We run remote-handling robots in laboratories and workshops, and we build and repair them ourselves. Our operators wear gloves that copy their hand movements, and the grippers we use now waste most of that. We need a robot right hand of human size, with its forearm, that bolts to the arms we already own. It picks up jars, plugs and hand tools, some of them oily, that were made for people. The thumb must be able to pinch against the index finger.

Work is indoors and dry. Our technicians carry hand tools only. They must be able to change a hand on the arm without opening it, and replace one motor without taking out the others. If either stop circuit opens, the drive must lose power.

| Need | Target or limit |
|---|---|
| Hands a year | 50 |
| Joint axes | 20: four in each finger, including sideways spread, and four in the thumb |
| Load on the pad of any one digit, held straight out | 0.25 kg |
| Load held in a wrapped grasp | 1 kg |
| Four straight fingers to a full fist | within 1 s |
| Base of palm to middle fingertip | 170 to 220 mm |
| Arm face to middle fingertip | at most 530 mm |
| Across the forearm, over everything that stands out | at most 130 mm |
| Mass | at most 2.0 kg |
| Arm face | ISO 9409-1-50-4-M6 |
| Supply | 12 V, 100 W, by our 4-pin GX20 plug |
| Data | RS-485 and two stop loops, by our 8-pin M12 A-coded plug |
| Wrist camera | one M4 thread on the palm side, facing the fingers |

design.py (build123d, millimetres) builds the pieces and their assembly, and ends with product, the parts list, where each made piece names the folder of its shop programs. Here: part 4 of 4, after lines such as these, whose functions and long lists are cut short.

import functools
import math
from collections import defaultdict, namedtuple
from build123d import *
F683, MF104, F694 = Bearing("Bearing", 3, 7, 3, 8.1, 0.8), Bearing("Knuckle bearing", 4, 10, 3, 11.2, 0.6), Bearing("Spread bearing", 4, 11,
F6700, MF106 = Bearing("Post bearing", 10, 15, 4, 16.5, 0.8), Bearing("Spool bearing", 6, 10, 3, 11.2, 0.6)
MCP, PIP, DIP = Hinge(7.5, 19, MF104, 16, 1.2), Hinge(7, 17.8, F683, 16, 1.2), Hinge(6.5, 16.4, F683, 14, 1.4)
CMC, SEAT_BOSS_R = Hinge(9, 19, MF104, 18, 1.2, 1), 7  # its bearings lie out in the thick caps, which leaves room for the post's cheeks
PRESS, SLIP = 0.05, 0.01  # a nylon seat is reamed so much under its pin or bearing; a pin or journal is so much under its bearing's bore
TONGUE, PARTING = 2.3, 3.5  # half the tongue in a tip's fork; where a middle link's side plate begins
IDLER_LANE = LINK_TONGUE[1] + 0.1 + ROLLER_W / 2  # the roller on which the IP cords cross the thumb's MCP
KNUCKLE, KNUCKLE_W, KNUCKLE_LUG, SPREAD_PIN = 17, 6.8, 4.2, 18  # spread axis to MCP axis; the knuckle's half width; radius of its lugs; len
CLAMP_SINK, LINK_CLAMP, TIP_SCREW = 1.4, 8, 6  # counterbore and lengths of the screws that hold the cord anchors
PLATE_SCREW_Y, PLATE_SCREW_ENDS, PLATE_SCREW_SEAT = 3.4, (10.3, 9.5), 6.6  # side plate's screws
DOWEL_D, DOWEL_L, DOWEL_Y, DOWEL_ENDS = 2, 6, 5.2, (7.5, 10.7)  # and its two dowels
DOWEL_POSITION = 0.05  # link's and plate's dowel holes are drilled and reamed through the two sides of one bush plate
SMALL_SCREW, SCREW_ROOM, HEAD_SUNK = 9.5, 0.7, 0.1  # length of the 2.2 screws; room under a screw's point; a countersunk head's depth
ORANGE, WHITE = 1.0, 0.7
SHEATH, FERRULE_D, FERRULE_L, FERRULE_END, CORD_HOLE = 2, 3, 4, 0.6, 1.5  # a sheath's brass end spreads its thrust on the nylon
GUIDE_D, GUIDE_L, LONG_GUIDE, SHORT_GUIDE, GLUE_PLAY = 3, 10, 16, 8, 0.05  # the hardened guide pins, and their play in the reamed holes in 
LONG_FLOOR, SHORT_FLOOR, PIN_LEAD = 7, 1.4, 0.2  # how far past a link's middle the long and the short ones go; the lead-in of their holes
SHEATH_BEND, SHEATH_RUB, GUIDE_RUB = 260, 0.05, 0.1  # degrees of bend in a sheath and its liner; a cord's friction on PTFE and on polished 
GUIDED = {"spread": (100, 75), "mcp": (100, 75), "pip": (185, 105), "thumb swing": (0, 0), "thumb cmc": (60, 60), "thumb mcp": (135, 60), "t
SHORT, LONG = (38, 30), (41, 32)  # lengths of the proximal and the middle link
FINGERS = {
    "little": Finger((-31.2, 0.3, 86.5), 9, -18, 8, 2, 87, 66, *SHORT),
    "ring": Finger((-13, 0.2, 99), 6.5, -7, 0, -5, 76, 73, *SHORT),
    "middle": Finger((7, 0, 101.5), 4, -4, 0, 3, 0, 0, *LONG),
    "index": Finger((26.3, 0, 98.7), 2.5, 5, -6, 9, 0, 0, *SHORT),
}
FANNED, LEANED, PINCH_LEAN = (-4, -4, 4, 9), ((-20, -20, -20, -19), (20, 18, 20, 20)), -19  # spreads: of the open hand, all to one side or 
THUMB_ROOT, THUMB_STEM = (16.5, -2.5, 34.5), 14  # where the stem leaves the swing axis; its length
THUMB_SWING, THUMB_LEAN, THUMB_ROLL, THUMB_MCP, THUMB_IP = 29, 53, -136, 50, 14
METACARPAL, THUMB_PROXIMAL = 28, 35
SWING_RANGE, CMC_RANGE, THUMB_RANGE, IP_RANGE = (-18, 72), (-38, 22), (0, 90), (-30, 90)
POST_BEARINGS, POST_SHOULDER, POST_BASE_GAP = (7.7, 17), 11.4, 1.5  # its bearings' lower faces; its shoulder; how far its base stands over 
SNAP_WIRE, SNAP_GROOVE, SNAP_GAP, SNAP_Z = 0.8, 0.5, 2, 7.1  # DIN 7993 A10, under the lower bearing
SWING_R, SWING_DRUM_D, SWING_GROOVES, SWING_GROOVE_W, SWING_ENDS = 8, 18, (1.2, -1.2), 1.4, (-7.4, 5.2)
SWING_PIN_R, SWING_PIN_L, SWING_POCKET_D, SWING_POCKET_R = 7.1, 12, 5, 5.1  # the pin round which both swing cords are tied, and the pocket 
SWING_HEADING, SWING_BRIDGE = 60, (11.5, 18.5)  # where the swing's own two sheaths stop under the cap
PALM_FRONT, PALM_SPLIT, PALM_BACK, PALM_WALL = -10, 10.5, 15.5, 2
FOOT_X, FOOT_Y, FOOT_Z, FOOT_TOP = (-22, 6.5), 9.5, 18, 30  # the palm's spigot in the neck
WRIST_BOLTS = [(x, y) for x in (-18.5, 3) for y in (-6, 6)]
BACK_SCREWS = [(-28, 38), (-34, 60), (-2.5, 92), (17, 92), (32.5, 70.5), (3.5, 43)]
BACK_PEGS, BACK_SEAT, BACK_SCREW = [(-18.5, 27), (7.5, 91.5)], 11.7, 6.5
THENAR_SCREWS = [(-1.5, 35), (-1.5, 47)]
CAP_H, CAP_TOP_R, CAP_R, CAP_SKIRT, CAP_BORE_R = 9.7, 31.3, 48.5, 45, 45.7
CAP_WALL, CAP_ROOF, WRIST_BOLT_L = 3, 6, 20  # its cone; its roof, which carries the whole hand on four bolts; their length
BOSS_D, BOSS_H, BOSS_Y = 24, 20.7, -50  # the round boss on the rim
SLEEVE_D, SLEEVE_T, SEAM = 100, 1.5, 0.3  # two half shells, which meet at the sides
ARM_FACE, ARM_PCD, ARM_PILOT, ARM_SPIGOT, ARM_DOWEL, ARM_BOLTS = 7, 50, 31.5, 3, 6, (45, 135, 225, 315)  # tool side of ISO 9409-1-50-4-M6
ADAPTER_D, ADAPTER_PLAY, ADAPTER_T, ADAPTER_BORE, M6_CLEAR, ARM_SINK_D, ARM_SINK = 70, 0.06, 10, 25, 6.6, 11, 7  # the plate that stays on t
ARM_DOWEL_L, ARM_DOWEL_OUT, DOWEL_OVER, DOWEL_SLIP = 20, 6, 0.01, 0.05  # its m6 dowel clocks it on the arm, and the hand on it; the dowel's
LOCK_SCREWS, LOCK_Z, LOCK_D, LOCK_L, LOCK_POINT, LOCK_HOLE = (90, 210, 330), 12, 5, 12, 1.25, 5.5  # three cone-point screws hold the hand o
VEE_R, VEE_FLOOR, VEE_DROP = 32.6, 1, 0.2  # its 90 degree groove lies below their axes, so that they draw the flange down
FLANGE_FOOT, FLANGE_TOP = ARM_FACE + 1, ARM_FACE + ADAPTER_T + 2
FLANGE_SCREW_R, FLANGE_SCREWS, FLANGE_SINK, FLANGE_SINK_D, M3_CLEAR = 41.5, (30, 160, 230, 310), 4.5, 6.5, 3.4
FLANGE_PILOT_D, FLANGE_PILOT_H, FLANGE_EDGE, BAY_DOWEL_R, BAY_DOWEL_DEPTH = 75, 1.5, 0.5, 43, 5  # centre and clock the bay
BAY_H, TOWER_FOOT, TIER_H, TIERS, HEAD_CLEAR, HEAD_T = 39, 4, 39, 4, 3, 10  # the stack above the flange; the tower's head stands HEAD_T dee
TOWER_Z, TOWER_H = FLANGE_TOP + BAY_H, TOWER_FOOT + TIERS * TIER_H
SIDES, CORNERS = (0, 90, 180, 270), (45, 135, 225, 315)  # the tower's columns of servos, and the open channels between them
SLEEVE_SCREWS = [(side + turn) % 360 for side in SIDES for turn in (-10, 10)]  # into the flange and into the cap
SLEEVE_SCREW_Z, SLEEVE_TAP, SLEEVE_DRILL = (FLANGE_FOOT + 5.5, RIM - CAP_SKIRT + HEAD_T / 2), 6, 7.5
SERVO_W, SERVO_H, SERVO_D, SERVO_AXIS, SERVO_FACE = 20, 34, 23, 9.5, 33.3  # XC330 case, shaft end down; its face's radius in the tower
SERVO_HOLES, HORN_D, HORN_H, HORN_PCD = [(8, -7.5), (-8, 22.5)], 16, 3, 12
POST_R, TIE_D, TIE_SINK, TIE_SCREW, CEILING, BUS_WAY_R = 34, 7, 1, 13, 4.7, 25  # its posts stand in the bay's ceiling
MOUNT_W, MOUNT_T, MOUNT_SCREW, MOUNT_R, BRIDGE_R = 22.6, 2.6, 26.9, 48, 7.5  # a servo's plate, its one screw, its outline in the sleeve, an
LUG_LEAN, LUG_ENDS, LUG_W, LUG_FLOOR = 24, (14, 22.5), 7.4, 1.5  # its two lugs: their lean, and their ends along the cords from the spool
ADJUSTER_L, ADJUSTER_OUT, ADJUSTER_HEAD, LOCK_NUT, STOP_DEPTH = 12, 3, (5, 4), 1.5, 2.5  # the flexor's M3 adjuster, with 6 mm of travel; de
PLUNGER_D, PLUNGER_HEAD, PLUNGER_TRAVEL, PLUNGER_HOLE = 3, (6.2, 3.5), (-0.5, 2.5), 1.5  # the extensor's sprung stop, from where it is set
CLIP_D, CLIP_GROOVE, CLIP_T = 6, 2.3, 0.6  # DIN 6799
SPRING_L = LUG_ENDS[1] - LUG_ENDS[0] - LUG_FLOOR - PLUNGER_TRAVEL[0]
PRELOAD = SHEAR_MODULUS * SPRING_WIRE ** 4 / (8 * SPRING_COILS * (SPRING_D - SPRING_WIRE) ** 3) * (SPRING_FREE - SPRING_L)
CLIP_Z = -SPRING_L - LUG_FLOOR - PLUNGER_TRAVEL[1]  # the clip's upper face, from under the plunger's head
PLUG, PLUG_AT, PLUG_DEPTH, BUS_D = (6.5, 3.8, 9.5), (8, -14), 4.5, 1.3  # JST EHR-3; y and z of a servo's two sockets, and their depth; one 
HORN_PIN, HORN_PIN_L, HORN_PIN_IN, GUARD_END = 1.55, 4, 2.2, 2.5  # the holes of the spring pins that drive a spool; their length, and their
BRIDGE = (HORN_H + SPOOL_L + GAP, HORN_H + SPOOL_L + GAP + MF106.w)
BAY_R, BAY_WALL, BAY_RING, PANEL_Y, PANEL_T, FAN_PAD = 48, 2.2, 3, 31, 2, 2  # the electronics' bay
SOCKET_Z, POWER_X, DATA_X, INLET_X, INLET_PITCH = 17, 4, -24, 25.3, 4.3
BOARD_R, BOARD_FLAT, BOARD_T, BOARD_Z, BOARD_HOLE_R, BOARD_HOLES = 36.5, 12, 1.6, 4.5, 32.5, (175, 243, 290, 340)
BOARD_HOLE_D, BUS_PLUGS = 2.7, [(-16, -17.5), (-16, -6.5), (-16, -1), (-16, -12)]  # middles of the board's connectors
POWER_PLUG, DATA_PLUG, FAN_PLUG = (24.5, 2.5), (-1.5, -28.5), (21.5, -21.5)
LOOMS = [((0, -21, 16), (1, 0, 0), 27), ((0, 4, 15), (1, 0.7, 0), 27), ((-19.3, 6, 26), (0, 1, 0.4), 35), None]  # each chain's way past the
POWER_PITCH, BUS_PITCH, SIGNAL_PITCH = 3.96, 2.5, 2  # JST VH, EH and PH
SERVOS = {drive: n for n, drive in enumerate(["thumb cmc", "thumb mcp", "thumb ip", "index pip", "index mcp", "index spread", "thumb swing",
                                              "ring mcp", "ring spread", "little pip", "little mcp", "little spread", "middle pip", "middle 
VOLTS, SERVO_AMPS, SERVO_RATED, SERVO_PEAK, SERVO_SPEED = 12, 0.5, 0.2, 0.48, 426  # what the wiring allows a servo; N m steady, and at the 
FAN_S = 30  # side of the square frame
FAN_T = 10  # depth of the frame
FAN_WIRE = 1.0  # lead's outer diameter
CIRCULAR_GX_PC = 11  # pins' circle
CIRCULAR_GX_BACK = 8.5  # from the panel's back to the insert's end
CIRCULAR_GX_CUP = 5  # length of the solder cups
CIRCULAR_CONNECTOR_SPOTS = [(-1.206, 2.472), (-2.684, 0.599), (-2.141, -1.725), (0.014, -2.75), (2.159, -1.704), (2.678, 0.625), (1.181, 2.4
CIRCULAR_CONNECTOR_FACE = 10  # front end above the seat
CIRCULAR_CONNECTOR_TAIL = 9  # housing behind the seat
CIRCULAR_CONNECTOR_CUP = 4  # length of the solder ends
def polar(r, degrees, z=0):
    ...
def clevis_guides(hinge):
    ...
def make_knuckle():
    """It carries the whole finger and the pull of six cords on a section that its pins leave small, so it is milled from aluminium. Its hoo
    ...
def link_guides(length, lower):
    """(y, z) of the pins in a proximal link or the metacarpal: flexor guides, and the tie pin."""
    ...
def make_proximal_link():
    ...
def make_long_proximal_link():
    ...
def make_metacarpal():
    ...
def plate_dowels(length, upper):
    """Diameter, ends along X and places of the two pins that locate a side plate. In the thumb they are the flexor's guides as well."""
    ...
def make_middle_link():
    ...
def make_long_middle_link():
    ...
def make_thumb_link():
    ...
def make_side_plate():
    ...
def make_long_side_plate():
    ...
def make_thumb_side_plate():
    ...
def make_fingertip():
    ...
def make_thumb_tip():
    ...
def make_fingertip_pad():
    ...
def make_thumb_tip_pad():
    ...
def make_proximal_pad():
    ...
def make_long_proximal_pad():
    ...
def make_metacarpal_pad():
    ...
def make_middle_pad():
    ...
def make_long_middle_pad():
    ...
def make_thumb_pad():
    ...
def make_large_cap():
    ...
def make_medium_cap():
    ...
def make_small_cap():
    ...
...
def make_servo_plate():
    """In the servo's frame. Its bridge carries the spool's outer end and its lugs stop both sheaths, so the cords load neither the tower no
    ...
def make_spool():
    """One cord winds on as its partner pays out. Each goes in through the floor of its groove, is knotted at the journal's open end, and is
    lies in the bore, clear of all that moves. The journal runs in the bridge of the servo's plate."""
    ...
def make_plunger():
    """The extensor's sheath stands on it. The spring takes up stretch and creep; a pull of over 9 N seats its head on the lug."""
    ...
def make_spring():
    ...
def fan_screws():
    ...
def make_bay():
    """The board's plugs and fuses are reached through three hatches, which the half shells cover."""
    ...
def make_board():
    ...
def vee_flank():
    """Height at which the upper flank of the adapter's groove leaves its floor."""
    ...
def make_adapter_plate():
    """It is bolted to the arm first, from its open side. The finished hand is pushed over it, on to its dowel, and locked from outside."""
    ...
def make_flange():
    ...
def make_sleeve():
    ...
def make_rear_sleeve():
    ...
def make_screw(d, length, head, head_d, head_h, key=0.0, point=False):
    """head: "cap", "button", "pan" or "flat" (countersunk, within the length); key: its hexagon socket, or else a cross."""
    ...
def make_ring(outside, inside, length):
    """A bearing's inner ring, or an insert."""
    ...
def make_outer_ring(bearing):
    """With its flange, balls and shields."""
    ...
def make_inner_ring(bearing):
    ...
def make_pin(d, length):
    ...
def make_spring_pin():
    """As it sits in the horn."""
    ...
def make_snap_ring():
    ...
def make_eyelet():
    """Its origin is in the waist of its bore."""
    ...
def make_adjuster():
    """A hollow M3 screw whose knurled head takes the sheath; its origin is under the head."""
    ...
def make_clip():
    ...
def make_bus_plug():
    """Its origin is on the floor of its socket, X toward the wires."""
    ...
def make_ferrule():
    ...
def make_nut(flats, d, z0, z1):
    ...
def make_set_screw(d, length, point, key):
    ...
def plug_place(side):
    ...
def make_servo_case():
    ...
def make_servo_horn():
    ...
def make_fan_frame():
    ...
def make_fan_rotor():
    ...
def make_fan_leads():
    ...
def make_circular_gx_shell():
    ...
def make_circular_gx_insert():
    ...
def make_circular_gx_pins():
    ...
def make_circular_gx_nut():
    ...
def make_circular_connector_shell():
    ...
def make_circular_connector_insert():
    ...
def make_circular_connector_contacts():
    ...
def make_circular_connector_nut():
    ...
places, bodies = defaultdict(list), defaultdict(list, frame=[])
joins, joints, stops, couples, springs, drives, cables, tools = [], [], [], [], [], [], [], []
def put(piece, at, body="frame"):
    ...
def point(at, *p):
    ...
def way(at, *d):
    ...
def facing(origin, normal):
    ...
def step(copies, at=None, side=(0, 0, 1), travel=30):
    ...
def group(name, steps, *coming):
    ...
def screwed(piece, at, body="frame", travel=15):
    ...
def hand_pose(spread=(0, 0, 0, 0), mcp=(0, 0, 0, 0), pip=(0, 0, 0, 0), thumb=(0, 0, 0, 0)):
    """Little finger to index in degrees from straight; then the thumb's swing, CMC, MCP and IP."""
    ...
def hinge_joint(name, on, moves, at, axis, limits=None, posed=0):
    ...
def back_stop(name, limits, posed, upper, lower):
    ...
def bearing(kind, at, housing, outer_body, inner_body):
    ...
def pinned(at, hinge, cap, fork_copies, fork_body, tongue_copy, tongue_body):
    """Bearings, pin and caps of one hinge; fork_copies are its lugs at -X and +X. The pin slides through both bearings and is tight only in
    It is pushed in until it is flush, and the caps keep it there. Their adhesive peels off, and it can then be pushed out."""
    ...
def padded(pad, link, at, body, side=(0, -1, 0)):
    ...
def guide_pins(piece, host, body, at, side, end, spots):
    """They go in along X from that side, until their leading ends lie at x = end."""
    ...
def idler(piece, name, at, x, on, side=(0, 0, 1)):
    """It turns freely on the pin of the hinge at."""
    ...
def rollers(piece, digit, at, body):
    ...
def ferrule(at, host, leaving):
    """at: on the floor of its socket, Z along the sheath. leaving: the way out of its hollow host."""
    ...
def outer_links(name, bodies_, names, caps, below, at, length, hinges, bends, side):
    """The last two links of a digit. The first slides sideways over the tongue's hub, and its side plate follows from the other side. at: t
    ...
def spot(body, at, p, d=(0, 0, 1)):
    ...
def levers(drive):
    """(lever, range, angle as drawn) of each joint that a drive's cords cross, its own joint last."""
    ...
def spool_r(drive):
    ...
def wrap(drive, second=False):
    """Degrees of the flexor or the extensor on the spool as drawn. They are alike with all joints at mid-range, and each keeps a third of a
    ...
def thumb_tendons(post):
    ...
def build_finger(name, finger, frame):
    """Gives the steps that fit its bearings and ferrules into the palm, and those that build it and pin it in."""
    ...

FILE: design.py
def build_thumb(neck):
    """Gives the steps that set its root into the neck, and those that add its outer links."""
    post_at = HAND * Pos(THUMB_ROOT) * Rot(Z=THUMB_SWING)
    cmc = post_at * THUMB_CMC
    axis = HAND * Pos(*THUMB_ROOT[:2], 0)
    post, metacarpal = put("Thumb post", post_at, "thumb post"), put("Metacarpal", cmc, "thumb metacarpal")
    root = [step(post), *guide_pins("Guide pin", post, "thumb post", cmc, -1, GUIDE_L / 2, clevis_guides(CMC)), *rollers("Thumb roller", "thumb", cmc, "thumb post")]
    guides = guide_pins("Long guide pin", metacarpal, "thumb metacarpal", cmc, -1, LONG_FLOOR, link_guides(METACARPAL, CMC))
    root += group("metacarpal", [step(metacarpal), *guides, padded("Metacarpal pad", metacarpal, cmc, "thumb metacarpal")], cmc)
    root += pinned(cmc, CMC, "Thumb root cap", [metacarpal, metacarpal], "thumb metacarpal", post, "thumb post")
    seated = [bearing(F6700, axis * facing((0, 0, z), (0, 0, s)), neck, "frame", "thumb post") for z, s in ((POST_BEARINGS[0], -1), (POST_BEARINGS[1] + F6700.w, 1))]
    drum_at = axis * Rot(Z=THUMB_SWING)
    drum, ring = put("Swing drum", drum_at, "thumb post"), put("Snap ring", drum_at * Pos(0, 0, SNAP_Z), "thumb post")
    pin = put("Swing pin", drum_at * Pos(-SWING_PIN_R, 0, SWING_ENDS[1] - SWING_PIN_L), "thumb post")
    joins.extend([[ring, post, "snap"], [drum, post, "glue"], [pin, drum, "press"]])  # the post slides in its bearings; medium-strength retaining compound, with activator, fills the hexagon's play
    root = [fitting for _, fitting in seated] + group("thumb root", root, HAND, (0, 0, 1), 35)
    root += [step(ring, HAND, (0, 0, -1), 15), *group("swing drum", [step(drum), step(pin, HAND, travel=15)], HAND, (0, 0, -1), 15)]
    names, knuckle = ["Thumb link", "Thumb side plate", "Thumb pad", "Thumb tip", "Thumb tip pad"], cmc * Pos(0, 0, METACARPAL)
    outer, mcp, ip, link, tip = outer_links("thumb", ("thumb metacarpal", "thumb proximal", "thumb tip"), names, ("Large cap", "Medium cap"), metacarpal, knuckle,
                                            THUMB_PROXIMAL, (MCP, PIP), (THUMB_MCP, THUMB_IP), -1)
    hinge_joint("thumb swing", "frame", "thumb post", axis * Pos(0, 0, POST_BEARINGS[1]), (0, 0, 1), SWING_RANGE)
    for joint, on, moves, place, limits, posed, meeting in (("cmc", "post", "metacarpal", cmc, CMC_RANGE, 0, (metacarpal, post)), ("mcp", "metacarpal", "proximal", mcp, THUMB_RANGE, THUMB_MCP, (link, metacarpal)),
                                                            ("ip", "proximal", "tip", ip, IP_RANGE, THUMB_IP, (tip, link))):
        hinge_joint(f"thumb {joint}", f"thumb {on}", f"thumb {moves}", place, (1, 0, 0), limits, posed)
        back_stop(f"thumb {joint}", limits, posed, *meeting)
    shared.update({"thumb mcp": "thumb cmc", "thumb ip": "thumb mcp"})
    thumb_tendons(post_at)
    return root, [idler("Thumb roller", "thumb idler", knuckle, -IDLER_LANE, "thumb metacarpal"), *outer]


shared = {}  # for a drive: the other joint with which its servo turns


def insert(piece, at, host):
    joins.append([copy := put(piece, at), host, "press"])  # melted in with a hot tip, and held by its knurl
    return step(copy, at, travel=10)


def build_hand():
    neck, cap, frame = put("Neck", HAND), put("Wrist cap", HAND), put("Palm frame", HAND)
    thumb_root, thumb_outer = build_thumb(neck)
    fingers = [build_finger(name, finger, frame) for name, finger in FINGERS.items()]
    palm = [step(frame), *(insert("Insert", HAND * facing((x, y, FOOT_Z), (0, 0, -1)), frame) for x, y in WRIST_BOLTS), *(s for seated, _ in fingers for s in seated)]
    # The spread pins are pressed in against a sleeve on the front bearings' inner rings. Only then does the pad cover these, with peelable adhesive.
    joins.append([pad := put("Palm pad", HAND), frame, "glue"])
    palm += [*(s for _, built in fingers for s in built), {"put": [pad], "path": [[0, -4, 0], [85, 0, 0]]}]
    steps = [step(neck), *thumb_root, *thumb_outer, *group("palm", palm, HAND, (0, 0, 1), 45)]
    fittings = [ferrule(HAND * lane * facing((SWING_BRIDGE[1] - FERRULE_L, 0, 0), (1, 0, 0)), cap, [0, 0, -CAP_SKIRT - 5]) for lane in swing_lanes()]
    fittings += [insert("Short insert", facing(polar(CAP_R - HEAD_SUNK, turn, SLEEVE_SCREW_Z[1]), polar(1, turn)), cap) for turn in SLEEVE_SCREWS]
    steps += group("cap", [step(cap), insert("Camera insert", HAND * Pos(0, BOSS_Y - 3, 0), cap), *fittings], HAND, (0, 0, -1), 30)
    steps += [screwed("Wrist bolt", HAND * facing((x, y, CAP_H - CAP_ROOF), (0, 0, -1)), travel=CAP_SKIRT + 25) for x, y in WRIST_BOLTS]
    steps += [{"put": [put("Thenar cover", HAND)], "path": [[0, -14, 0], [-12, -41, 0]]}]
    steps += [screwed("Small tapping screw", HAND * facing((x, PALM_FRONT + PALM_WALL, z), (0, 1, 0)), travel=30) for x, z in THENAR_SCREWS]
    steps += [step(put("Back cover", HAND), HAND, (0, 1, 0), 15)]
    tools.append({"on": frame, "at": point(HAND, 0, -35, 80), "payload_kg": 1})
    return steps + [screwed("Cover screw", HAND * facing((x, BACK_SEAT, z), (0, 1, 0))) for x, z in BACK_SCREWS]


# ---- forearm
def build_plate(drive, at):
    """A servo's plate with its bearing and both tensioners. The adjuster is turned out until the plunger's head stands 0.5 off its lug, and locked."""
    plate, name, (low, high) = put("Servo plate", at), f"{drive} plunger", LUG_ENDS
    flexor, extensor = at * lug_place(0) * Pos(0, 0, high), at * lug_place(1) * Pos(0, 0, low + LUG_FLOOR)
    head = extensor * Pos(0, 0, SPRING_L)
    steps = [step(plate), bearing(MF106, at * Pos(0, 0, BRIDGE[1]), plate, "frame", f"{drive} spool")[1], insert("Insert", flexor, plate)]
    steps += [screwed("Lock nut", flexor), screwed("Adjuster", flexor * Pos(0, 0, ADJUSTER_OUT))]
    spring, plunger, clip = put("Spring", extensor), put("Plunger", head, name), put("Clip", head * Pos(0, 0, CLIP_Z - CLIP_T) * Rot(Z=180), name)
    joints.append({"name": name, "type": "slide", "on": "frame", "moves": name, "at": point(head, 0, 0, 0), "axis": way(head, 0, 0, 1), "range": list(PLUNGER_TRAVEL), "holds_by": "load"})
    stops.extend({"joint": name, "at": end, "between": [copy, plate]} for end, copy in zip(PLUNGER_TRAVEL, (plunger, clip)))
    springs.append({"copy": spring, "from": ["frame", point(extensor, 0, 0, 0)], "to": [name, point(head, 0, 0, 0)]})
    joins.append([clip, plunger, "snap"])
    return steps + [step(spring, head, travel=10), step(plunger, head, travel=16), step(clip, head, (1, 0, 0), 10)]


def joint_torque(drive, servo_torque):
    """N m at the joint: what friction leaves of the flexor's pull, less what it takes to drag the sprung extensor back through its own sheath and guides."""
    flexor, extensor = (math.exp(-math.radians(SHEATH_BEND * SHEATH_RUB + bent * GUIDE_RUB)) for bent in GUIDED.get(drive) or GUIDED[drive.split()[1]])
    pull = (1000 * servo_torque / spool_r(drive) + PRELOAD) * flexor - PRELOAD / extensor
    # A finger's two knuckle servos are a differential: turning alike they bend it, turning apart they spread it. Each is listed under one of the two joints
    # with the torque of both, which holds for the sum of the MCP's and the spread's torque
    return round(pull * abs(levers(drive)[-1][0]) * (2 if cord_of(drive) == ORANGE else 1) / 1000, 3)


def build_servo(drive):
    """Servo, spool and plate are put together aside, and slid into the tower from outside. One screw holds them, and no other joint's sheath stands in their way."""
    n, spool_body = SERVOS[drive], f"{drive} spool"
    at = servo_place(n)
    horn_at = at * Rot(Z=wrap(drive) + LUG_LEAN - 270)
    case, horn, spool_at = put("Servo case", at), put("Servo horn", horn_at, spool_body), horn_at * Pos(0, 0, HORN_H)
    spool, pins = put("Spool", spool_at, spool_body), [put("Horn pin", spool_at * Pos(s * HORN_PCD / 2, 0, -HORN_PIN_IN), spool_body) for s in (-1, 1)]
    joins.extend([pin, host, "press"] for pin in pins for host in (spool, horn))
    unit = [step([case, horn]), *group(spool_body, [step(spool), step(pins, at, (0, 0, -1), 6)], at, (0, 0, 1), 8)]
    unit += group(f"{drive} plate", build_plate(drive, at), at, (0, 0, 1), 18) + [screwed("Servo screw", at * Pos(x, y, MOUNT_T), travel=22) for x, y in SERVO_HOLES]
    steps = group(f"{drive} servo", unit, at, (0, 0, 1), 40) + [screwed("Countersunk screw", at * Pos(0, MOUNT_SCREW, MOUNT_T - HEAD_SUNK), travel=22)]
    for side in (-1, 1) if n % TIERS else (1,):  # its plugs go in from the open channels, once it is in place
        joins.append([plug := put("Bus plug", at * plug_place(side)), case, "press"])
        steps.append(step(plug, at, (side, 0, 0), PLUG[0]))
    ratio = levers(drive)[-1][0] / spool_r(drive)
    hinge_joint(spool_body, "frame", spool_body, at, (0, 0, 1))
    # A spool turns with every joint that its cords cross, and the controller adds these shares up. Only its own joint is listed
    couples.append({"follows": spool_body, "drive": drive, "ratio": ratio, "cable": True})
    drives.append({"joint": drive, "by": [case, horn], "rated": joint_torque(drive, SERVO_RATED), "peak": joint_torque(drive, SERVO_PEAK), "speed": math.floor(SERVO_SPEED / abs(ratio)),
                   **({"with": shared[drive]} if drive in shared else {})})
    return steps


def wire(d, finish, *through):
    cables.append({"d": d, "finish": finish, "through": list(through)})

def at_plug(n, side, pole, coming):
    """The bend of a bus wire that comes up the channel into a servo's plug on that side (coming 1), or leaves it to go on up (coming -1)."""
    x, y, z, bend = SERVO_W / 2 - PLUG_DEPTH + PLUG[0], PLUG_AT[0], PLUG_AT[1] + pole * BUS_PITCH, 3 * BUS_D + 0.3
    return [spot("frame", servo_place(n), (side * (x + bend), y - coming * bend, z), (0, 1, 0)), spot("frame", servo_place(n), (side * x, y, z), (-side * coming, 0, 0))][::coming]


def build_wiring(bay):
    down, top = (0, 0, -1), BOARD_Z + BOARD_T
    for n in SERVOS.values():  # four chains: from the board to a column's lowest servo, and on up it from side to side
        chain, side = n // TIERS, (-1) ** n
        for pole, colour in zip((1, 0, -1), ("black", "red", "yellow")):
            plugged = at_plug(n, side, pole, 1)
            if n % TIERS < TIERS - 1:
                coming = at_plug(n + 1, side, pole, -1)
            else:
                (x, y), loom = BUS_PLUGS[chain], LOOMS[chain]
                coming = [spot("frame", bay, (x + pole * BUS_PITCH, y, top))]
                coming += [spot("frame", bay * Pos(pole * BUS_PITCH, 0, pole * BUS_D), *loom[:2])] if loom else []
                coming += [spot("frame", bay, (*plugged[0][1][:2], loom[2] if loom else 19))]
            wire(BUS_D, f"{colour} rubber", *coming, *plugged)
    cups = PANEL_Y - PANEL_T - CIRCULAR_GX_BACK - CIRCULAR_GX_CUP
    for k, (x, z, _) in enumerate(polar(CIRCULAR_GX_PC / 2, turn) for turn in (45, 315, 135, 225)):
        wire(1.8, "red rubber" if x > 0 else "black rubber", spot("frame", bay, (POWER_X + x, cups, SOCKET_Z + z), (0, -1, 0)),
             spot("frame", bay, (POWER_PLUG[0], POWER_PLUG[1] + (1.5 - k) * POWER_PITCH, top), down))
    cups = PANEL_Y - PANEL_T - CIRCULAR_CONNECTOR_TAIL - CIRCULAR_CONNECTOR_CUP
    for k, ((x, z), colour) in enumerate(zip(CIRCULAR_CONNECTOR_SPOTS, ("white", "brown", "green", "yellow", "grey", "pink", "blue", "red"))):
        wire(1, f"{colour} rubber", spot("frame", bay, (DATA_X - x, cups, SOCKET_Z + z), (0, -1, 0)), spot("frame", bay, (DATA_X + 1 - x, -17, SOCKET_Z + 2 + z), (0.5, -1, 0)),
             spot("frame", bay, (DATA_PLUG[0] + (k - 3.5) * SIGNAL_PITCH, DATA_PLUG[1], top), down))
    for s, colour in ((-1, "red"), (1, "black")):
        wire(FAN_WIRE, f"{colour} rubber", spot("frame", bay, (-s * FAN_WIRE / 2, -FAN_S / 2 - 12, BAY_H - CEILING - FAN_PAD - FAN_WIRE / 2), (0, -1, 0)),
             spot("frame", bay, (6 - s * FAN_WIRE / 2, -26, 21), (1, 0.6, -0.6)), spot("frame", bay, (FAN_PLUG[0] + s * SIGNAL_PITCH / 2, FAN_PLUG[1], top), down))


def build_mount():
    """The adapter plate is bolted to the arm. The hand is pushed over it and locked by three screws from outside, with nothing opened."""
    adapter, dowel = put("Adapter plate", Pos()), put("Arm dowel", Pos(ARM_PCD / 2, 0, ARM_FACE - ARM_DOWEL_OUT))
    joins.append([dowel, adapter, "press"])
    bolts = [screwed("Arm bolt", Pos(polar(ARM_PCD / 2, turn, ARM_FACE + ADAPTER_T - ARM_SINK)), travel=20) for turn in ARM_BOLTS]
    end = VEE_R + LOCK_Z + LOCK_POINT / 2 - vee_flank() + LOCK_L
    steps = group("adapter", [step(adapter), step(dowel, Pos(), travel=20), *bolts], Pos(), (0, 0, -1), 20)
    return steps + [screwed("Lock screw", facing(polar(end, turn, LOCK_Z), polar(1, turn)), travel=20) for turn in LOCK_SCREWS]


def build_forearm():
    down = Pos(), (0, 0, -1)
    steps = [step(put("Servo tower", Pos(0, 0, TOWER_Z)), *down, 20)]
    steps += [screwed("Countersunk screw", facing(polar(CAP_R - HEAD_SUNK, turn, SLEEVE_SCREW_Z[1]), polar(1, turn))) for turn in SIDES]
    steps += [s for drive in SERVOS for s in build_servo(drive)]
    at = Pos(0, 0, FLANGE_TOP)
    bay, fan_at = put("Bay", at), at * Pos(0, 0, BAY_H - CEILING - FAN_PAD) * Rot(Y=180)
    power_at, data_at = (at * Plane((x, PANEL_Y - PANEL_T, SOCKET_Z), x_dir=(-1, 0, 0), z_dir=(0, 1, 0)).location for x in (POWER_X, DATA_X))
    steps += group("bay", [step(bay), *(insert("Insert", at * facing(polar(FLANGE_SCREW_R, turn), (0, 0, -1)), bay) for turn in FLANGE_SCREWS)], *down, 20)
    steps += [screwed("Tie screw", at * facing(polar(POST_R, turn, BAY_H - CEILING), (0, 0, -1)), travel=50) for turn in CORNERS]
    power = [put(f"Power socket {part}", power_at) for part in ("shell", "insert", "pins")]
    data = [put(f"Data socket {part}", data_at) for part in ("shell", "insert", "contacts")]
    joins.extend([unit[1], unit[k], "press"] for unit in (power, data) for k in (0, 2))
    steps += [{"put": data, "path": [[0, -CIRCULAR_CONNECTOR_FACE - 0.2, 0], [14, 0, 0], [0, 0, -40]]}, step(put("Data socket nut", data_at), data_at, travel=20)]
    steps += [{"put": power, "path": [[0, -14, 0], [0, 0, -40]]}, step(put("Power socket nut", power_at), power_at, travel=20)]
    fan = [put("Fan frame", fan_at), put("Fan rotor", fan_at, "fan"), put("Fan leads", fan_at)]
    steps += [step(fan, *down, 40), *(screwed("Fan screw", fan_at * Pos(x, y, FAN_T), travel=40) for x, y in fan_screws())]
    hinge_joint("fan", "frame", "fan", fan_at, (0, 0, 1))
    steps += [step(put("Controller board", at * Pos(0, 0, BOARD_Z)), *down, 15)]
    steps += [screwed("Small tapping screw", at * facing(polar(BOARD_HOLE_R, turn, BOARD_Z), (0, 0, -1))) for turn in BOARD_HOLES]
    flange, dowel = put("Flange", Pos()), put("Bay dowel", Pos(BAY_DOWEL_R, 0, FLANGE_TOP - BAY_DOWEL_DEPTH))
    joins.append([dowel, flange, "press"])
    steps += group("flange", [step(flange), step(dowel, Pos(), travel=10)], *down, 15)
    steps += [screwed("Flange screw", facing(polar(FLANGE_SCREW_R, turn, FLANGE_FOOT + FLANGE_SINK), (0, 0, -1)), travel=20) for turn in FLANGE_SCREWS]
    steps += [step(put(shell, Pos()), Pos(), (0, s, 0), 55) for shell, s in (("Sleeve", -1), ("Rear sleeve", 1))]
    steps += [screwed("Sleeve screw", facing(polar(SLEEVE_D / 2, turn, z), polar(1, turn))) for z in SLEEVE_SCREW_Z for turn in SLEEVE_SCREWS]
    build_wiring(at)
    return steps + build_mount()


def copies(piece, shape):
    return [at * shape for at in places[piece]]


if __name__ == "__main__":
    order = build_hand() + build_forearm()
    assembly = Compound(children=[
        *copies("Flange", make_flange()),  # Flange
        *copies("Adapter plate", make_adapter_plate()),  # Adapter plate
        *copies("Sleeve", make_sleeve()),  # Sleeve
        *copies("Rear sleeve", make_rear_sleeve()),  # Rear sleeve
        *copies("Bay", make_bay()),  # Bay
        *copies("Controller board", make_board()),  # Controller board
        *copies("Servo tower", make_servo_tower()),  # Servo tower
        *copies("Servo plate", make_servo_plate()),  # Servo plate
        *copies("Spool", make_spool()),  # Spool
        *copies("Plunger", make_plunger()),  # Plunger
        *copies("Spring", make_spring()),  # Spring
        *copies("Wrist cap", make_wrist_cap()),  # Wrist cap
        *copies("Neck", make_neck()),  # Neck
        *copies("Palm frame", make_palm_frame()),  # Palm frame
        *copies("Back cover", make_back_cover()),  # Back cover
        *copies("Thenar cover", make_thenar_cover()),  # Thenar cover
        *copies("Palm pad", make_palm_pad()),  # Palm pad
        *copies("Knuckle", make_knuckle()),  # Knuckle
        *copies("Roller", make_roller()),  # Roller
        *copies("Thumb roller", make_thumb_roller()),  # Thumb roller
        *copies("Spread sheave", make_spread_sheave()),  # Spread sheave
        *copies("Cord anchor", make_cord_anchor()),  # Cord anchor
        *copies("Proximal link", make_proximal_link()),  # Proximal link
        *copies("Long proximal link", make_long_proximal_link()),  # Long proximal link
        *copies("Middle link", make_middle_link()),  # Middle link
        *copies("Long middle link", make_long_middle_link()),  # Long middle link
        *copies("Side plate", make_side_plate()),  # Side plate
        *copies("Long side plate", make_long_side_plate()),  # Long side plate
        *copies("Fingertip", make_fingertip()),  # Fingertip
        *copies("Proximal pad", make_proximal_pad()),  # Proximal pad
        *copies("Long proximal pad", make_long_proximal_pad()),  # Long proximal pad
        *copies("Middle pad", make_middle_pad()),  # Middle pad
        *copies("Long middle pad", make_long_middle_pad()),  # Long middle pad
        *copies("Fingertip pad", make_fingertip_pad()),  # Fingertip pad
        *copies("Thumb post", make_thumb_post()),  # Thumb post
        *copies("Swing drum", make_swing_drum()),  # Swing drum
        *copies("Metacarpal", make_metacarpal()),  # Metacarpal
        *copies("Thumb link", make_thumb_link()),  # Thumb link
        *copies("Thumb side plate", make_thumb_side_plate()),  # Thumb side plate
        *copies("Thumb tip", make_thumb_tip()),  # Thumb tip
        *copies("Metacarpal pad", make_metacarpal_pad()),  # Metacarpal pad
        *copies("Thumb pad", make_thumb_pad()),  # Thumb pad
        *copies("Thumb tip pad", make_thumb_tip_pad()),  # Thumb tip pad
        *copies("Large cap", make_large_cap()),  # Large cap
        *copies("Medium cap", make_medium_cap()),  # Medium cap
        *copies("Small cap", make_small_cap()),  # Small cap
        *copies("Thumb root cap", make_thumb_root_cap()),  # Thumb root cap
        *copies("Servo case", make_servo_case()),  # Servo case
        *copies("Servo horn", make_servo_horn()),  # Servo horn
        *copies("Bus plug", make_bus_plug()),  # Bus plug
        *copies("Fan frame", make_fan_frame()),  # Fan frame
        *copies("Fan rotor", make_fan_rotor()),  # Fan rotor
        *copies("Fan leads", make_fan_leads()),  # Fan leads
        *copies("Power socket shell", make_circular_gx_shell()),  # Power socket shell
        *copies("Power socket insert", make_circular_gx_insert()),  # Power socket insert
        *copies("Power socket pins", make_circular_gx_pins()),  # Power socket pins
        *copies("Power socket nut", make_circular_gx_nut()),  # Power socket nut
        *copies("Data socket shell", make_circular_connector_shell()),  # Data socket shell
        *copies("Data socket insert", make_circular_connector_insert()),  # Data socket insert
        *copies("Data socket contacts", make_circular_connector_contacts()),  # Data socket contacts
        *copies("Data socket nut", make_circular_connector_nut()),  # Data socket nut
        *copies("Bearing outer ring", make_outer_ring(F683)),  # Bearing outer ring
        *copies("Bearing inner ring", make_inner_ring(F683)),  # Bearing inner ring
        *copies("Knuckle bearing outer ring", make_outer_ring(MF104)),  # Knuckle bearing outer ring
        *copies("Knuckle bearing inner ring", make_inner_ring(MF104)),  # Knuckle bearing inner ring
        *copies("Spread bearing outer ring", make_outer_ring(F694)),  # Spread bearing outer ring
        *copies("Spread bearing inner ring", make_inner_ring(F694)),  # Spread bearing inner ring
        *copies("Spool bearing outer ring", make_outer_ring(MF106)),  # Spool bearing outer ring
        *copies("Spool bearing inner ring", make_inner_ring(MF106)),  # Spool bearing inner ring
        *copies("Post bearing outer ring", make_outer_ring(F6700)),  # Post bearing outer ring
        *copies("Post bearing inner ring", make_inner_ring(F6700)),  # Post bearing inner ring
        *copies("Spread pin", make_pin(F694.bore - SLIP, SPREAD_PIN)),  # Spread pin
        *copies("Knuckle pin", make_pin(MF104.bore - SLIP, MCP.pin)),  # Knuckle pin
        *copies("Thumb root pin", make_pin(MF104.bore - SLIP, CMC.pin)),  # Thumb root pin
        *copies("Hinge pin", make_pin(F683.bore - SLIP, PIP.pin)),  # Hinge pin
        *copies("Short hinge pin", make_pin(F683.bore - SLIP, DIP.pin)),  # Short hinge pin
        *copies("Guide pin", make_pin(GUIDE_D, GUIDE_L)),  # Guide pin
        *copies("Long guide pin", make_pin(GUIDE_D, LONG_GUIDE)),  # Long guide pin
        *copies("Short guide pin", make_pin(GUIDE_D + DOWEL_OVER, SHORT_GUIDE)),  # Short guide pin
        *copies("Plate dowel", make_pin(DOWEL_D + DOWEL_OVER, DOWEL_L)),  # Plate dowel
        *copies("Swing pin", make_pin(DOWEL_D + DOWEL_OVER, SWING_PIN_L)),  # Swing pin
        *copies("Horn pin", make_spring_pin()),  # Horn pin
        *copies("Snap ring", make_snap_ring()),  # Snap ring
        *copies("Eyelet", make_eyelet()),  # Eyelet
        *copies("Bay dowel", make_pin(GUIDE_D + DOWEL_OVER, SHORT_GUIDE)),  # Bay dowel
        *copies("Arm dowel", make_pin(ARM_DOWEL + DOWEL_OVER, ARM_DOWEL_L)),  # Arm dowel
        *copies("Adjuster", make_adjuster()),  # Adjuster
        *copies("Lock nut", make_nut(5.5, 3, 0, LOCK_NUT)),  # Lock nut
        *copies("Clip", make_clip()),  # Clip
        *copies("Ferrule", make_ferrule()),  # Ferrule
        *copies("Clamp screw", make_screw(2.5, LINK_CLAMP, "button", 4.7, 1.4, 1.5)),  # Clamp screw
        *copies("Tip clamp screw", make_screw(2.5, TIP_SCREW, "button", 4.7, 1.4, 1.5)),  # Tip clamp screw
        *copies("Lock screw", make_set_screw(LOCK_D, LOCK_L, LOCK_POINT, 2.5)),  # Lock screw
        *copies("Arm bolt", make_screw(6, 10, "cap", 10, 6, 5)),  # Arm bolt
        *copies("Small tapping screw", make_screw(2.2, SMALL_SCREW, "pan", 4.2, 1.8, point=True)),  # Small tapping screw
        *copies("Cover screw", make_screw(2.2, BACK_SCREW, "pan", 4.2, 1.8, point=True)),  # Cover screw
        *copies("Tie screw", make_screw(2.9, TIE_SCREW, "pan", 5.5, 2.4, point=True)),  # Tie screw
        *copies("Fan screw", make_screw(2.9, 16, "pan", 5.5, 2.4, point=True)),  # Fan screw
        *copies("Countersunk screw", make_screw(2.2, SMALL_SCREW, "flat", 3.8, 1.1, point=True)),  # Countersunk screw
        *copies("Servo screw", make_screw(2, 8, "pan", 3.5, 1.4)),  # Servo screw
        *copies("Wrist bolt", make_screw(3, WRIST_BOLT_L, "cap", 5.5, 3, 2.5)),  # Wrist bolt
        *copies("Flange screw", make_screw(3, 12, "cap", 5.5, 3, 2.5)),  # Flange screw
        *copies("Sleeve screw", make_screw(3, 6, "button", 5.7, 1.65, 2)),  # Sleeve screw
        *copies("Insert", make_ring(4, 3, 6)),  # Insert
        *copies("Short insert", make_ring(4, 3, 4)),  # Short insert
        *copies("Camera insert", make_ring(5, 4, 6)),  # Camera insert
    ])

    def made(material, finish, *names):
        return {name: {"folder": name.lower().replace(" ", "_"), "material": material, "finish": finish} for name in names}

    def thread(male, d, pitch, start, end):
        return {"male": male, "d": d, "pitch": pitch, "from": list(start), "to": list(end)}

    def dowelled(length, upper, side, in_plate):
        """A link or side plate seats on its parting face; its two dowel holes are held to each other by their jig."""
        _, ends, spots = plate_dowels(length, upper)
        holes = [[side * (PARTING + ends[in_plate]) / 2, y, z] for y, z in spots]
        return {"datums": [[side * PARTING, PLATE_SCREW_Y, length / 2], *holes], "features": [{"at": hole, "size": "H7", "position": DOWEL_POSITION} for hole in holes]}

    pairs = {("Middle link", "Side plate"): (SHORT[1], DIP, 1), ("Long middle link", "Long side plate"): (LONG[1], DIP, 1), ("Thumb link", "Thumb side plate"): (THUMB_PROXIMAL, PIP, -1)}
    servo = "bus servo XC330-T288, 12 V, 1.0 N m at stall, 71 rpm, 288:1 metal gears, magnetic encoder"
    fan = "axial fan 30 x 30 x 10, 12 V, 7 m3/h"
    power = "GX aviation connector, 20 mm panel socket, 4 pins, 250 V, 10 A"
    data = "circular connector M12 A, 8 pins, panel, rear mount, 30 V, 2 A"
    hard_pin = {"material": "hardened steel, 60 HRC", "finish": "ground steel"}
    tapping = {"material": "hardened steel", "finish": "zinc steel"}
    bearings = {F683: ("F683ZZ", 0.38, 0.15), MF104: ("MF104, open, greased", 0.75, 0.29), F694: ("F694ZZ", 1.4, 0.5), MF106: ("MF106ZZ", 0.48, 0.26), F6700: ("F6700ZZ", 1.2, 0.7)}  # grams of the two rings
    pieces = {
        **made("aluminium 6061-T6", "anodised aluminium", "Flange", "Adapter plate"),
        **made("aluminium 5052-H32", "anodised aluminium", "Sleeve", "Rear sleeve"),
        **made("stainless steel 303", "polished stainless steel", "Spread sheave"),
        **made("aluminium 7075-T6", "anodised aluminium", "Knuckle", "Thumb post"),
        **made("brass C360", "brass", "Cord anchor", "Plunger"),
        **made("spring steel", "steel", "Spring"),
        **made("aluminium 6061-T6", "aluminium", "Swing drum", "Spool"),
        **made("acetal (POM)", "#ecebe8 plastic", "Roller", "Thumb roller"),
        **made("FR4", "green plastic", "Controller board"),
        **made("PA12", "#e4e3e0 plastic", "Bay", "Servo tower", "Servo plate", "Wrist cap", "Neck", "Palm frame", "Back cover", "Proximal link",
               "Long proximal link", "Middle link", "Long middle link", "Side plate", "Long side plate", "Fingertip", "Metacarpal", "Thumb link", "Thumb side plate",
               "Thumb tip", "Large cap", "Medium cap", "Small cap", "Thumb root cap"),
        **made("PA12", "#cfcecb plastic", "Thenar cover"),
        **made("rubber NBR", "#cdcccc rubber", "Palm pad", "Proximal pad", "Long proximal pad", "Middle pad", "Long middle pad", "Fingertip pad", "Metacarpal pad", "Thumb pad", "Thumb tip pad"),
        "Servo case": {"bought": servo, "material": "glass-filled nylon", "finish": "black plastic", "grams": 21.5},  # case and horn have plain holes for tapping screws
        "Servo horn": {"bought": servo, "material": "glass-filled nylon", "finish": "dark grey plastic", "grams": 1.5},
        "Bus plug": {"bought": "JST EHR-3 plug with crimp contacts, 3 A", "material": "pa66", "finish": "white plastic", "grams": 0.25},
        "Fan frame": {"bought": fan, "material": "pbt, glass-filled", "finish": "black plastic", "grams": 5.2},
        "Fan rotor": {"bought": fan, "material": "pbt, glass-filled, on a steel ring magnet", "finish": "dark grey plastic", "grams": 3.6},
        "Fan leads": {"bought": fan, "material": "copper wire in pvc", "finish": "red and black plastic", "grams": 0.17, "flexible": True},
        "Power socket shell": {"bought": power, "material": "zinc alloy, nickel plated", "finish": "nickel", "grams": 14.9, "threads": [thread(True, 20, 1, (0, 0, 0), (0, 0, 13))]},
        "Power socket insert": {"bought": power, "material": "phenolic", "finish": "black plastic", "grams": 2.4},
        "Power socket pins": {"bought": power, "material": "brass, silver plated", "finish": "brass", "grams": 1.98},
        "Power socket nut": {"bought": power, "material": "brass, nickel plated", "finish": "nickel", "grams": 2.4, "threads": [thread(False, 20, 1, (0, 0, PANEL_T), (0, 0, PANEL_T + 2))]},
        "Data socket shell": {"bought": data, "material": "brass, nickel plated", "finish": "nickel", "grams": 17.1,
                              "threads": [thread(True, 16, 1.5, (0, 0, 0), (0, 0, 10)), thread(False, 12, 1, (0, 0, 1), (0, 0, 10))]},
        "Data socket insert": {"bought": data, "material": "pa66", "finish": "black plastic", "grams": 2},
        "Data socket contacts": {"bought": data, "material": "brass, gold plated", "finish": "gold", "grams": 1.13},
        "Data socket nut": {"bought": data, "material": "brass, nickel plated", "finish": "nickel", "grams": 2.8, "threads": [thread(False, 16, 1.5, (0, 0, PANEL_T), (0, 0, PANEL_T + 3))]},
        **{f"{kind.name} {ring} ring": {"bought": f"flanged ball bearing {code}, {kind.bore} x {kind.d} x {kind.w}", "material": "bearing steel", "finish": "steel", "grams": grams}
           for kind, (code, *rings) in bearings.items() for ring, grams in zip(("outer", "inner"), rings)},
        "Spread pin": {"bought": "hardened ground pin 4 f6 x 18", **hard_pin, "grams": 1.76},
        "Knuckle pin": {"bought": "hardened ground pin 4 f6 x 16", **hard_pin, "grams": 1.57},
        "Thumb root pin": {"bought": "hardened ground pin 4 f6 x 18", **hard_pin, "grams": 1.76},
        "Hinge pin": {"bought": "hardened ground pin 3 f6 x 16", **hard_pin, "grams": 0.88},
        "Short hinge pin": {"bought": "hardened ground pin 3 f6 x 14", **hard_pin, "grams": 0.77},
        "Guide pin": {"bought": "lapped needle roller 3 x 10", **hard_pin, "grams": 0.55},
        "Long guide pin": {"bought": "lapped needle roller 3 x 16", **hard_pin, "grams": 0.89},
        "Short guide pin": {"bought": "hardened dowel pin ISO 8734 3 m6 x 8, lapped", **hard_pin, "grams": 0.44},
        "Horn pin": {"bought": "slotted spring pin ISO 8752 1.5 x 4", "material": "spring steel", "finish": "blackened steel", "grams": 0.04},
        "Snap ring": {"bought": "round wire snap ring DIN 7993 A10, on a shaft 10, wire 0.8", "material": "spring steel", "finish": "steel, oiled", "grams": 0.12, "flexible": True},
        "Eyelet": {"bought": "flanged ceramic thread eyelet 3 x 1.5 x 3, polished", "material": "alumina", "finish": "white plastic", "grams": 0.06},
        "Plate dowel": {"bought": "ISO2338 2x6"},  # all m6
        "Swing pin": {"bought": "ISO2338 2x12"},
        "Bay dowel": {"bought": "ISO2338 3x8"},
        "Arm dowel": {"bought": "ISO2338 6x20"},
        "Adjuster": {"bought": "cable adjuster M3 x 12 for 2 mm sheath, knurled head", "material": "brass, nickel plated", "finish": "nickel", "grams": 1.1,
                     "threads": [thread(True, 3, 0.5, (0, 0, 0), (0, 0, -ADJUSTER_L))]},
        "Lock nut": {"bought": "ISO4035 M3"},
        "Clip": {"bought": "DIN6799 2.3"},
        "Ferrule": {"bought": "end ferrule 3 x 4 for 2 mm sheath", "material": "brass", "finish": "brass", "grams": 0.13},
        "Clamp screw": {"bought": "ISO7380 M2.5x8", "finish": "stainless steel"},
        "Tip clamp screw": {"bought": "ISO7380 M2.5x6", "finish": "stainless steel"},
        "Lock screw": {"bought": "cone-point set screw ISO 4027 M5 x 12, with locking patch", "material": "hardened steel", "finish": "blackened steel", "grams": 1.3,
                       "threads": [thread(True, LOCK_D, 0.8, (0, 0, 0), (0, 0, (LOCK_D - LOCK_POINT) / 2 - LOCK_L))]},
        "Arm bolt": {"bought": "ISO4762 M6x10"},
        "Small tapping screw": {"bought": "TAPPING 2.2x9.5"},
        "Cover screw": {"bought": "TAPPING 2.2x6.5"},
        "Tie screw": {"bought": "TAPPING 2.9x13"},
        "Fan screw": {"bought": "TAPPING 2.9x16"},
        "Countersunk screw": {"bought": "countersunk tapping screw ISO 7050 ST2.2 x 9.5", **tapping, "grams": 0.25, "threads": [thread(True, 2.2, -0.8, (0, 0, -1.1), (0, 0, -SMALL_SCREW))]},
        "Servo screw": {"bought": "pan-head tapping screw for plastics 2 x 8", **tapping, "grams": 0.22, "threads": [thread(True, 2, -0.64, (0, 0, 0), (0, 0, -8))]},
        "Wrist bolt": {"bought": f"ISO4762 M3x{WRIST_BOLT_L}"},  # with thread locker, as are the flange's and the sleeve's screws
        "Flange screw": {"bought": "ISO4762 M3x12"},
        "Sleeve screw": {"bought": "ISO7380 M3x6", "finish": "stainless steel"},
        "Insert": {"bought": "INSERT M3x6"},
        "Short insert": {"bought": "INSERT M3x4"},
        "Camera insert": {"bought": "INSERT M4x6"},
    }
    posed = [[getattr(finger, joint) for finger in FINGERS.values()] for joint in ("spread", "mcp", "pip")]
    shut, leaning, opposed = [finger.shut for finger in FINGERS.values()], (*LEANED[0][:3], PINCH_LEAN), (-16, -1, 2, -28)
    product = {
        "name": "Tendon-driven robot hand with forearm",
        "yearly": 50,
        "pieces": pieces,
        "bodies": dict(bodies),
        "joins": joins,
        "joints": joints,
        "stops": stops,
        "couples": couples,
        "springs": springs,
        "drives": drives,
        "tools": tools,
        "tolerances": {name: dowelled(*sizes, in_plate) for names, sizes in pairs.items() for in_plate, name in enumerate(names)},
        # Supply: 12 V, 10 A from an outside unit, through the GX20 socket (two 10 A pins a pole) and four 1 mm2 wires to the board's J1, the main fuse F1, and Q5, which blocks a reversed supply.
        # Servo rail: 12 V behind the two stop switches Q1 and Q3 in series, laid out for 8 A; the 16 servos take 6.7 A at their limit. J2 to J5 each feed a chain of four (2 A in 3 A plugs) through a quick 3 A fuse, F2 to F5.
        # Each servo holds its motor, driver and encoder; the chain's third wire is the half-duplex bus from U2. There are no brakes.
        # Auxiliary rail: 12 V through the 0.5 A fuse F6, ahead of the stop, for the fan on J6 (0.07 A) and for U1, which gives the logic 5 V, 50 mA.
        # The M12 socket and its eight wires to J7 carry RS-485 (U3, biased) with two grounds, and two stop loops. Each loop takes 12 V out and back to one stop switch, so
        # an open or earthed loop cuts all drives, and so does either switch alone. Both returns are clamped, and bear 30 V. Before each start U2 feeds one loop at a time and reads
        # both returns and the rail behind each switch; it will not start with a transistor stuck on or the loops crossed, and it stops if the returns disagree.
        # Tendons: braided polyethylene, good for 600 N and pulled with 150 N at most, in PTFE-lined coil sheaths from the tensioners over each spool to the digit's root.
        "cables": cables,
        "order": order,
        "show": [
            {"move": hand_pose(spread=posed[0], thumb=(50, -25, 5, 0)), "seconds": 0.9},
            {"move": hand_pose(spread=FANNED, thumb=(50, -25, 5, 0)), "seconds": 0.3},
            {"move": hand_pose(spread=shut, thumb=(50, -25, 5, 0)), "seconds": 0.4},
            {"move": hand_pose(shut, (88,) * 4, (85,) * 4, (45, -15, 30, 45)), "seconds": 0.9},
            {"move": hand_pose(shut, (20,) * 4, (20,) * 4, (20, -15, 10, 10)), "seconds": 0.7},
            {"move": hand_pose(leaning, (15, 15, 15, 40), (20,) * 4, opposed), "seconds": 0.5},
            {"move": hand_pose(leaning, (15, 15, 15, 94), (20, 20, 20, 15), opposed), "seconds": 0.6},
            {"move": hand_pose(shut, (20,) * 4, (20,) * 4, (0, -15, 10, 10)), "seconds": 0.6},
            {"move": hand_pose(*posed, thumb=(0, -15, 40, THUMB_IP)), "seconds": 0.8},
            {"move": hand_pose(*posed, thumb=(0, 0, THUMB_MCP, THUMB_IP)), "seconds": 0.5},
        ],
        "stands": False,
        "mounted": ["Adapter plate-1", *(f"Arm bolt-{n + 1}" for n in range(len(ARM_BOLTS)))],
        "spec": {"grams": 1650, "volts": VOLTS, "watts": 100, "mates": [["Adapter plate-1", "PCD 50"]]},
    }
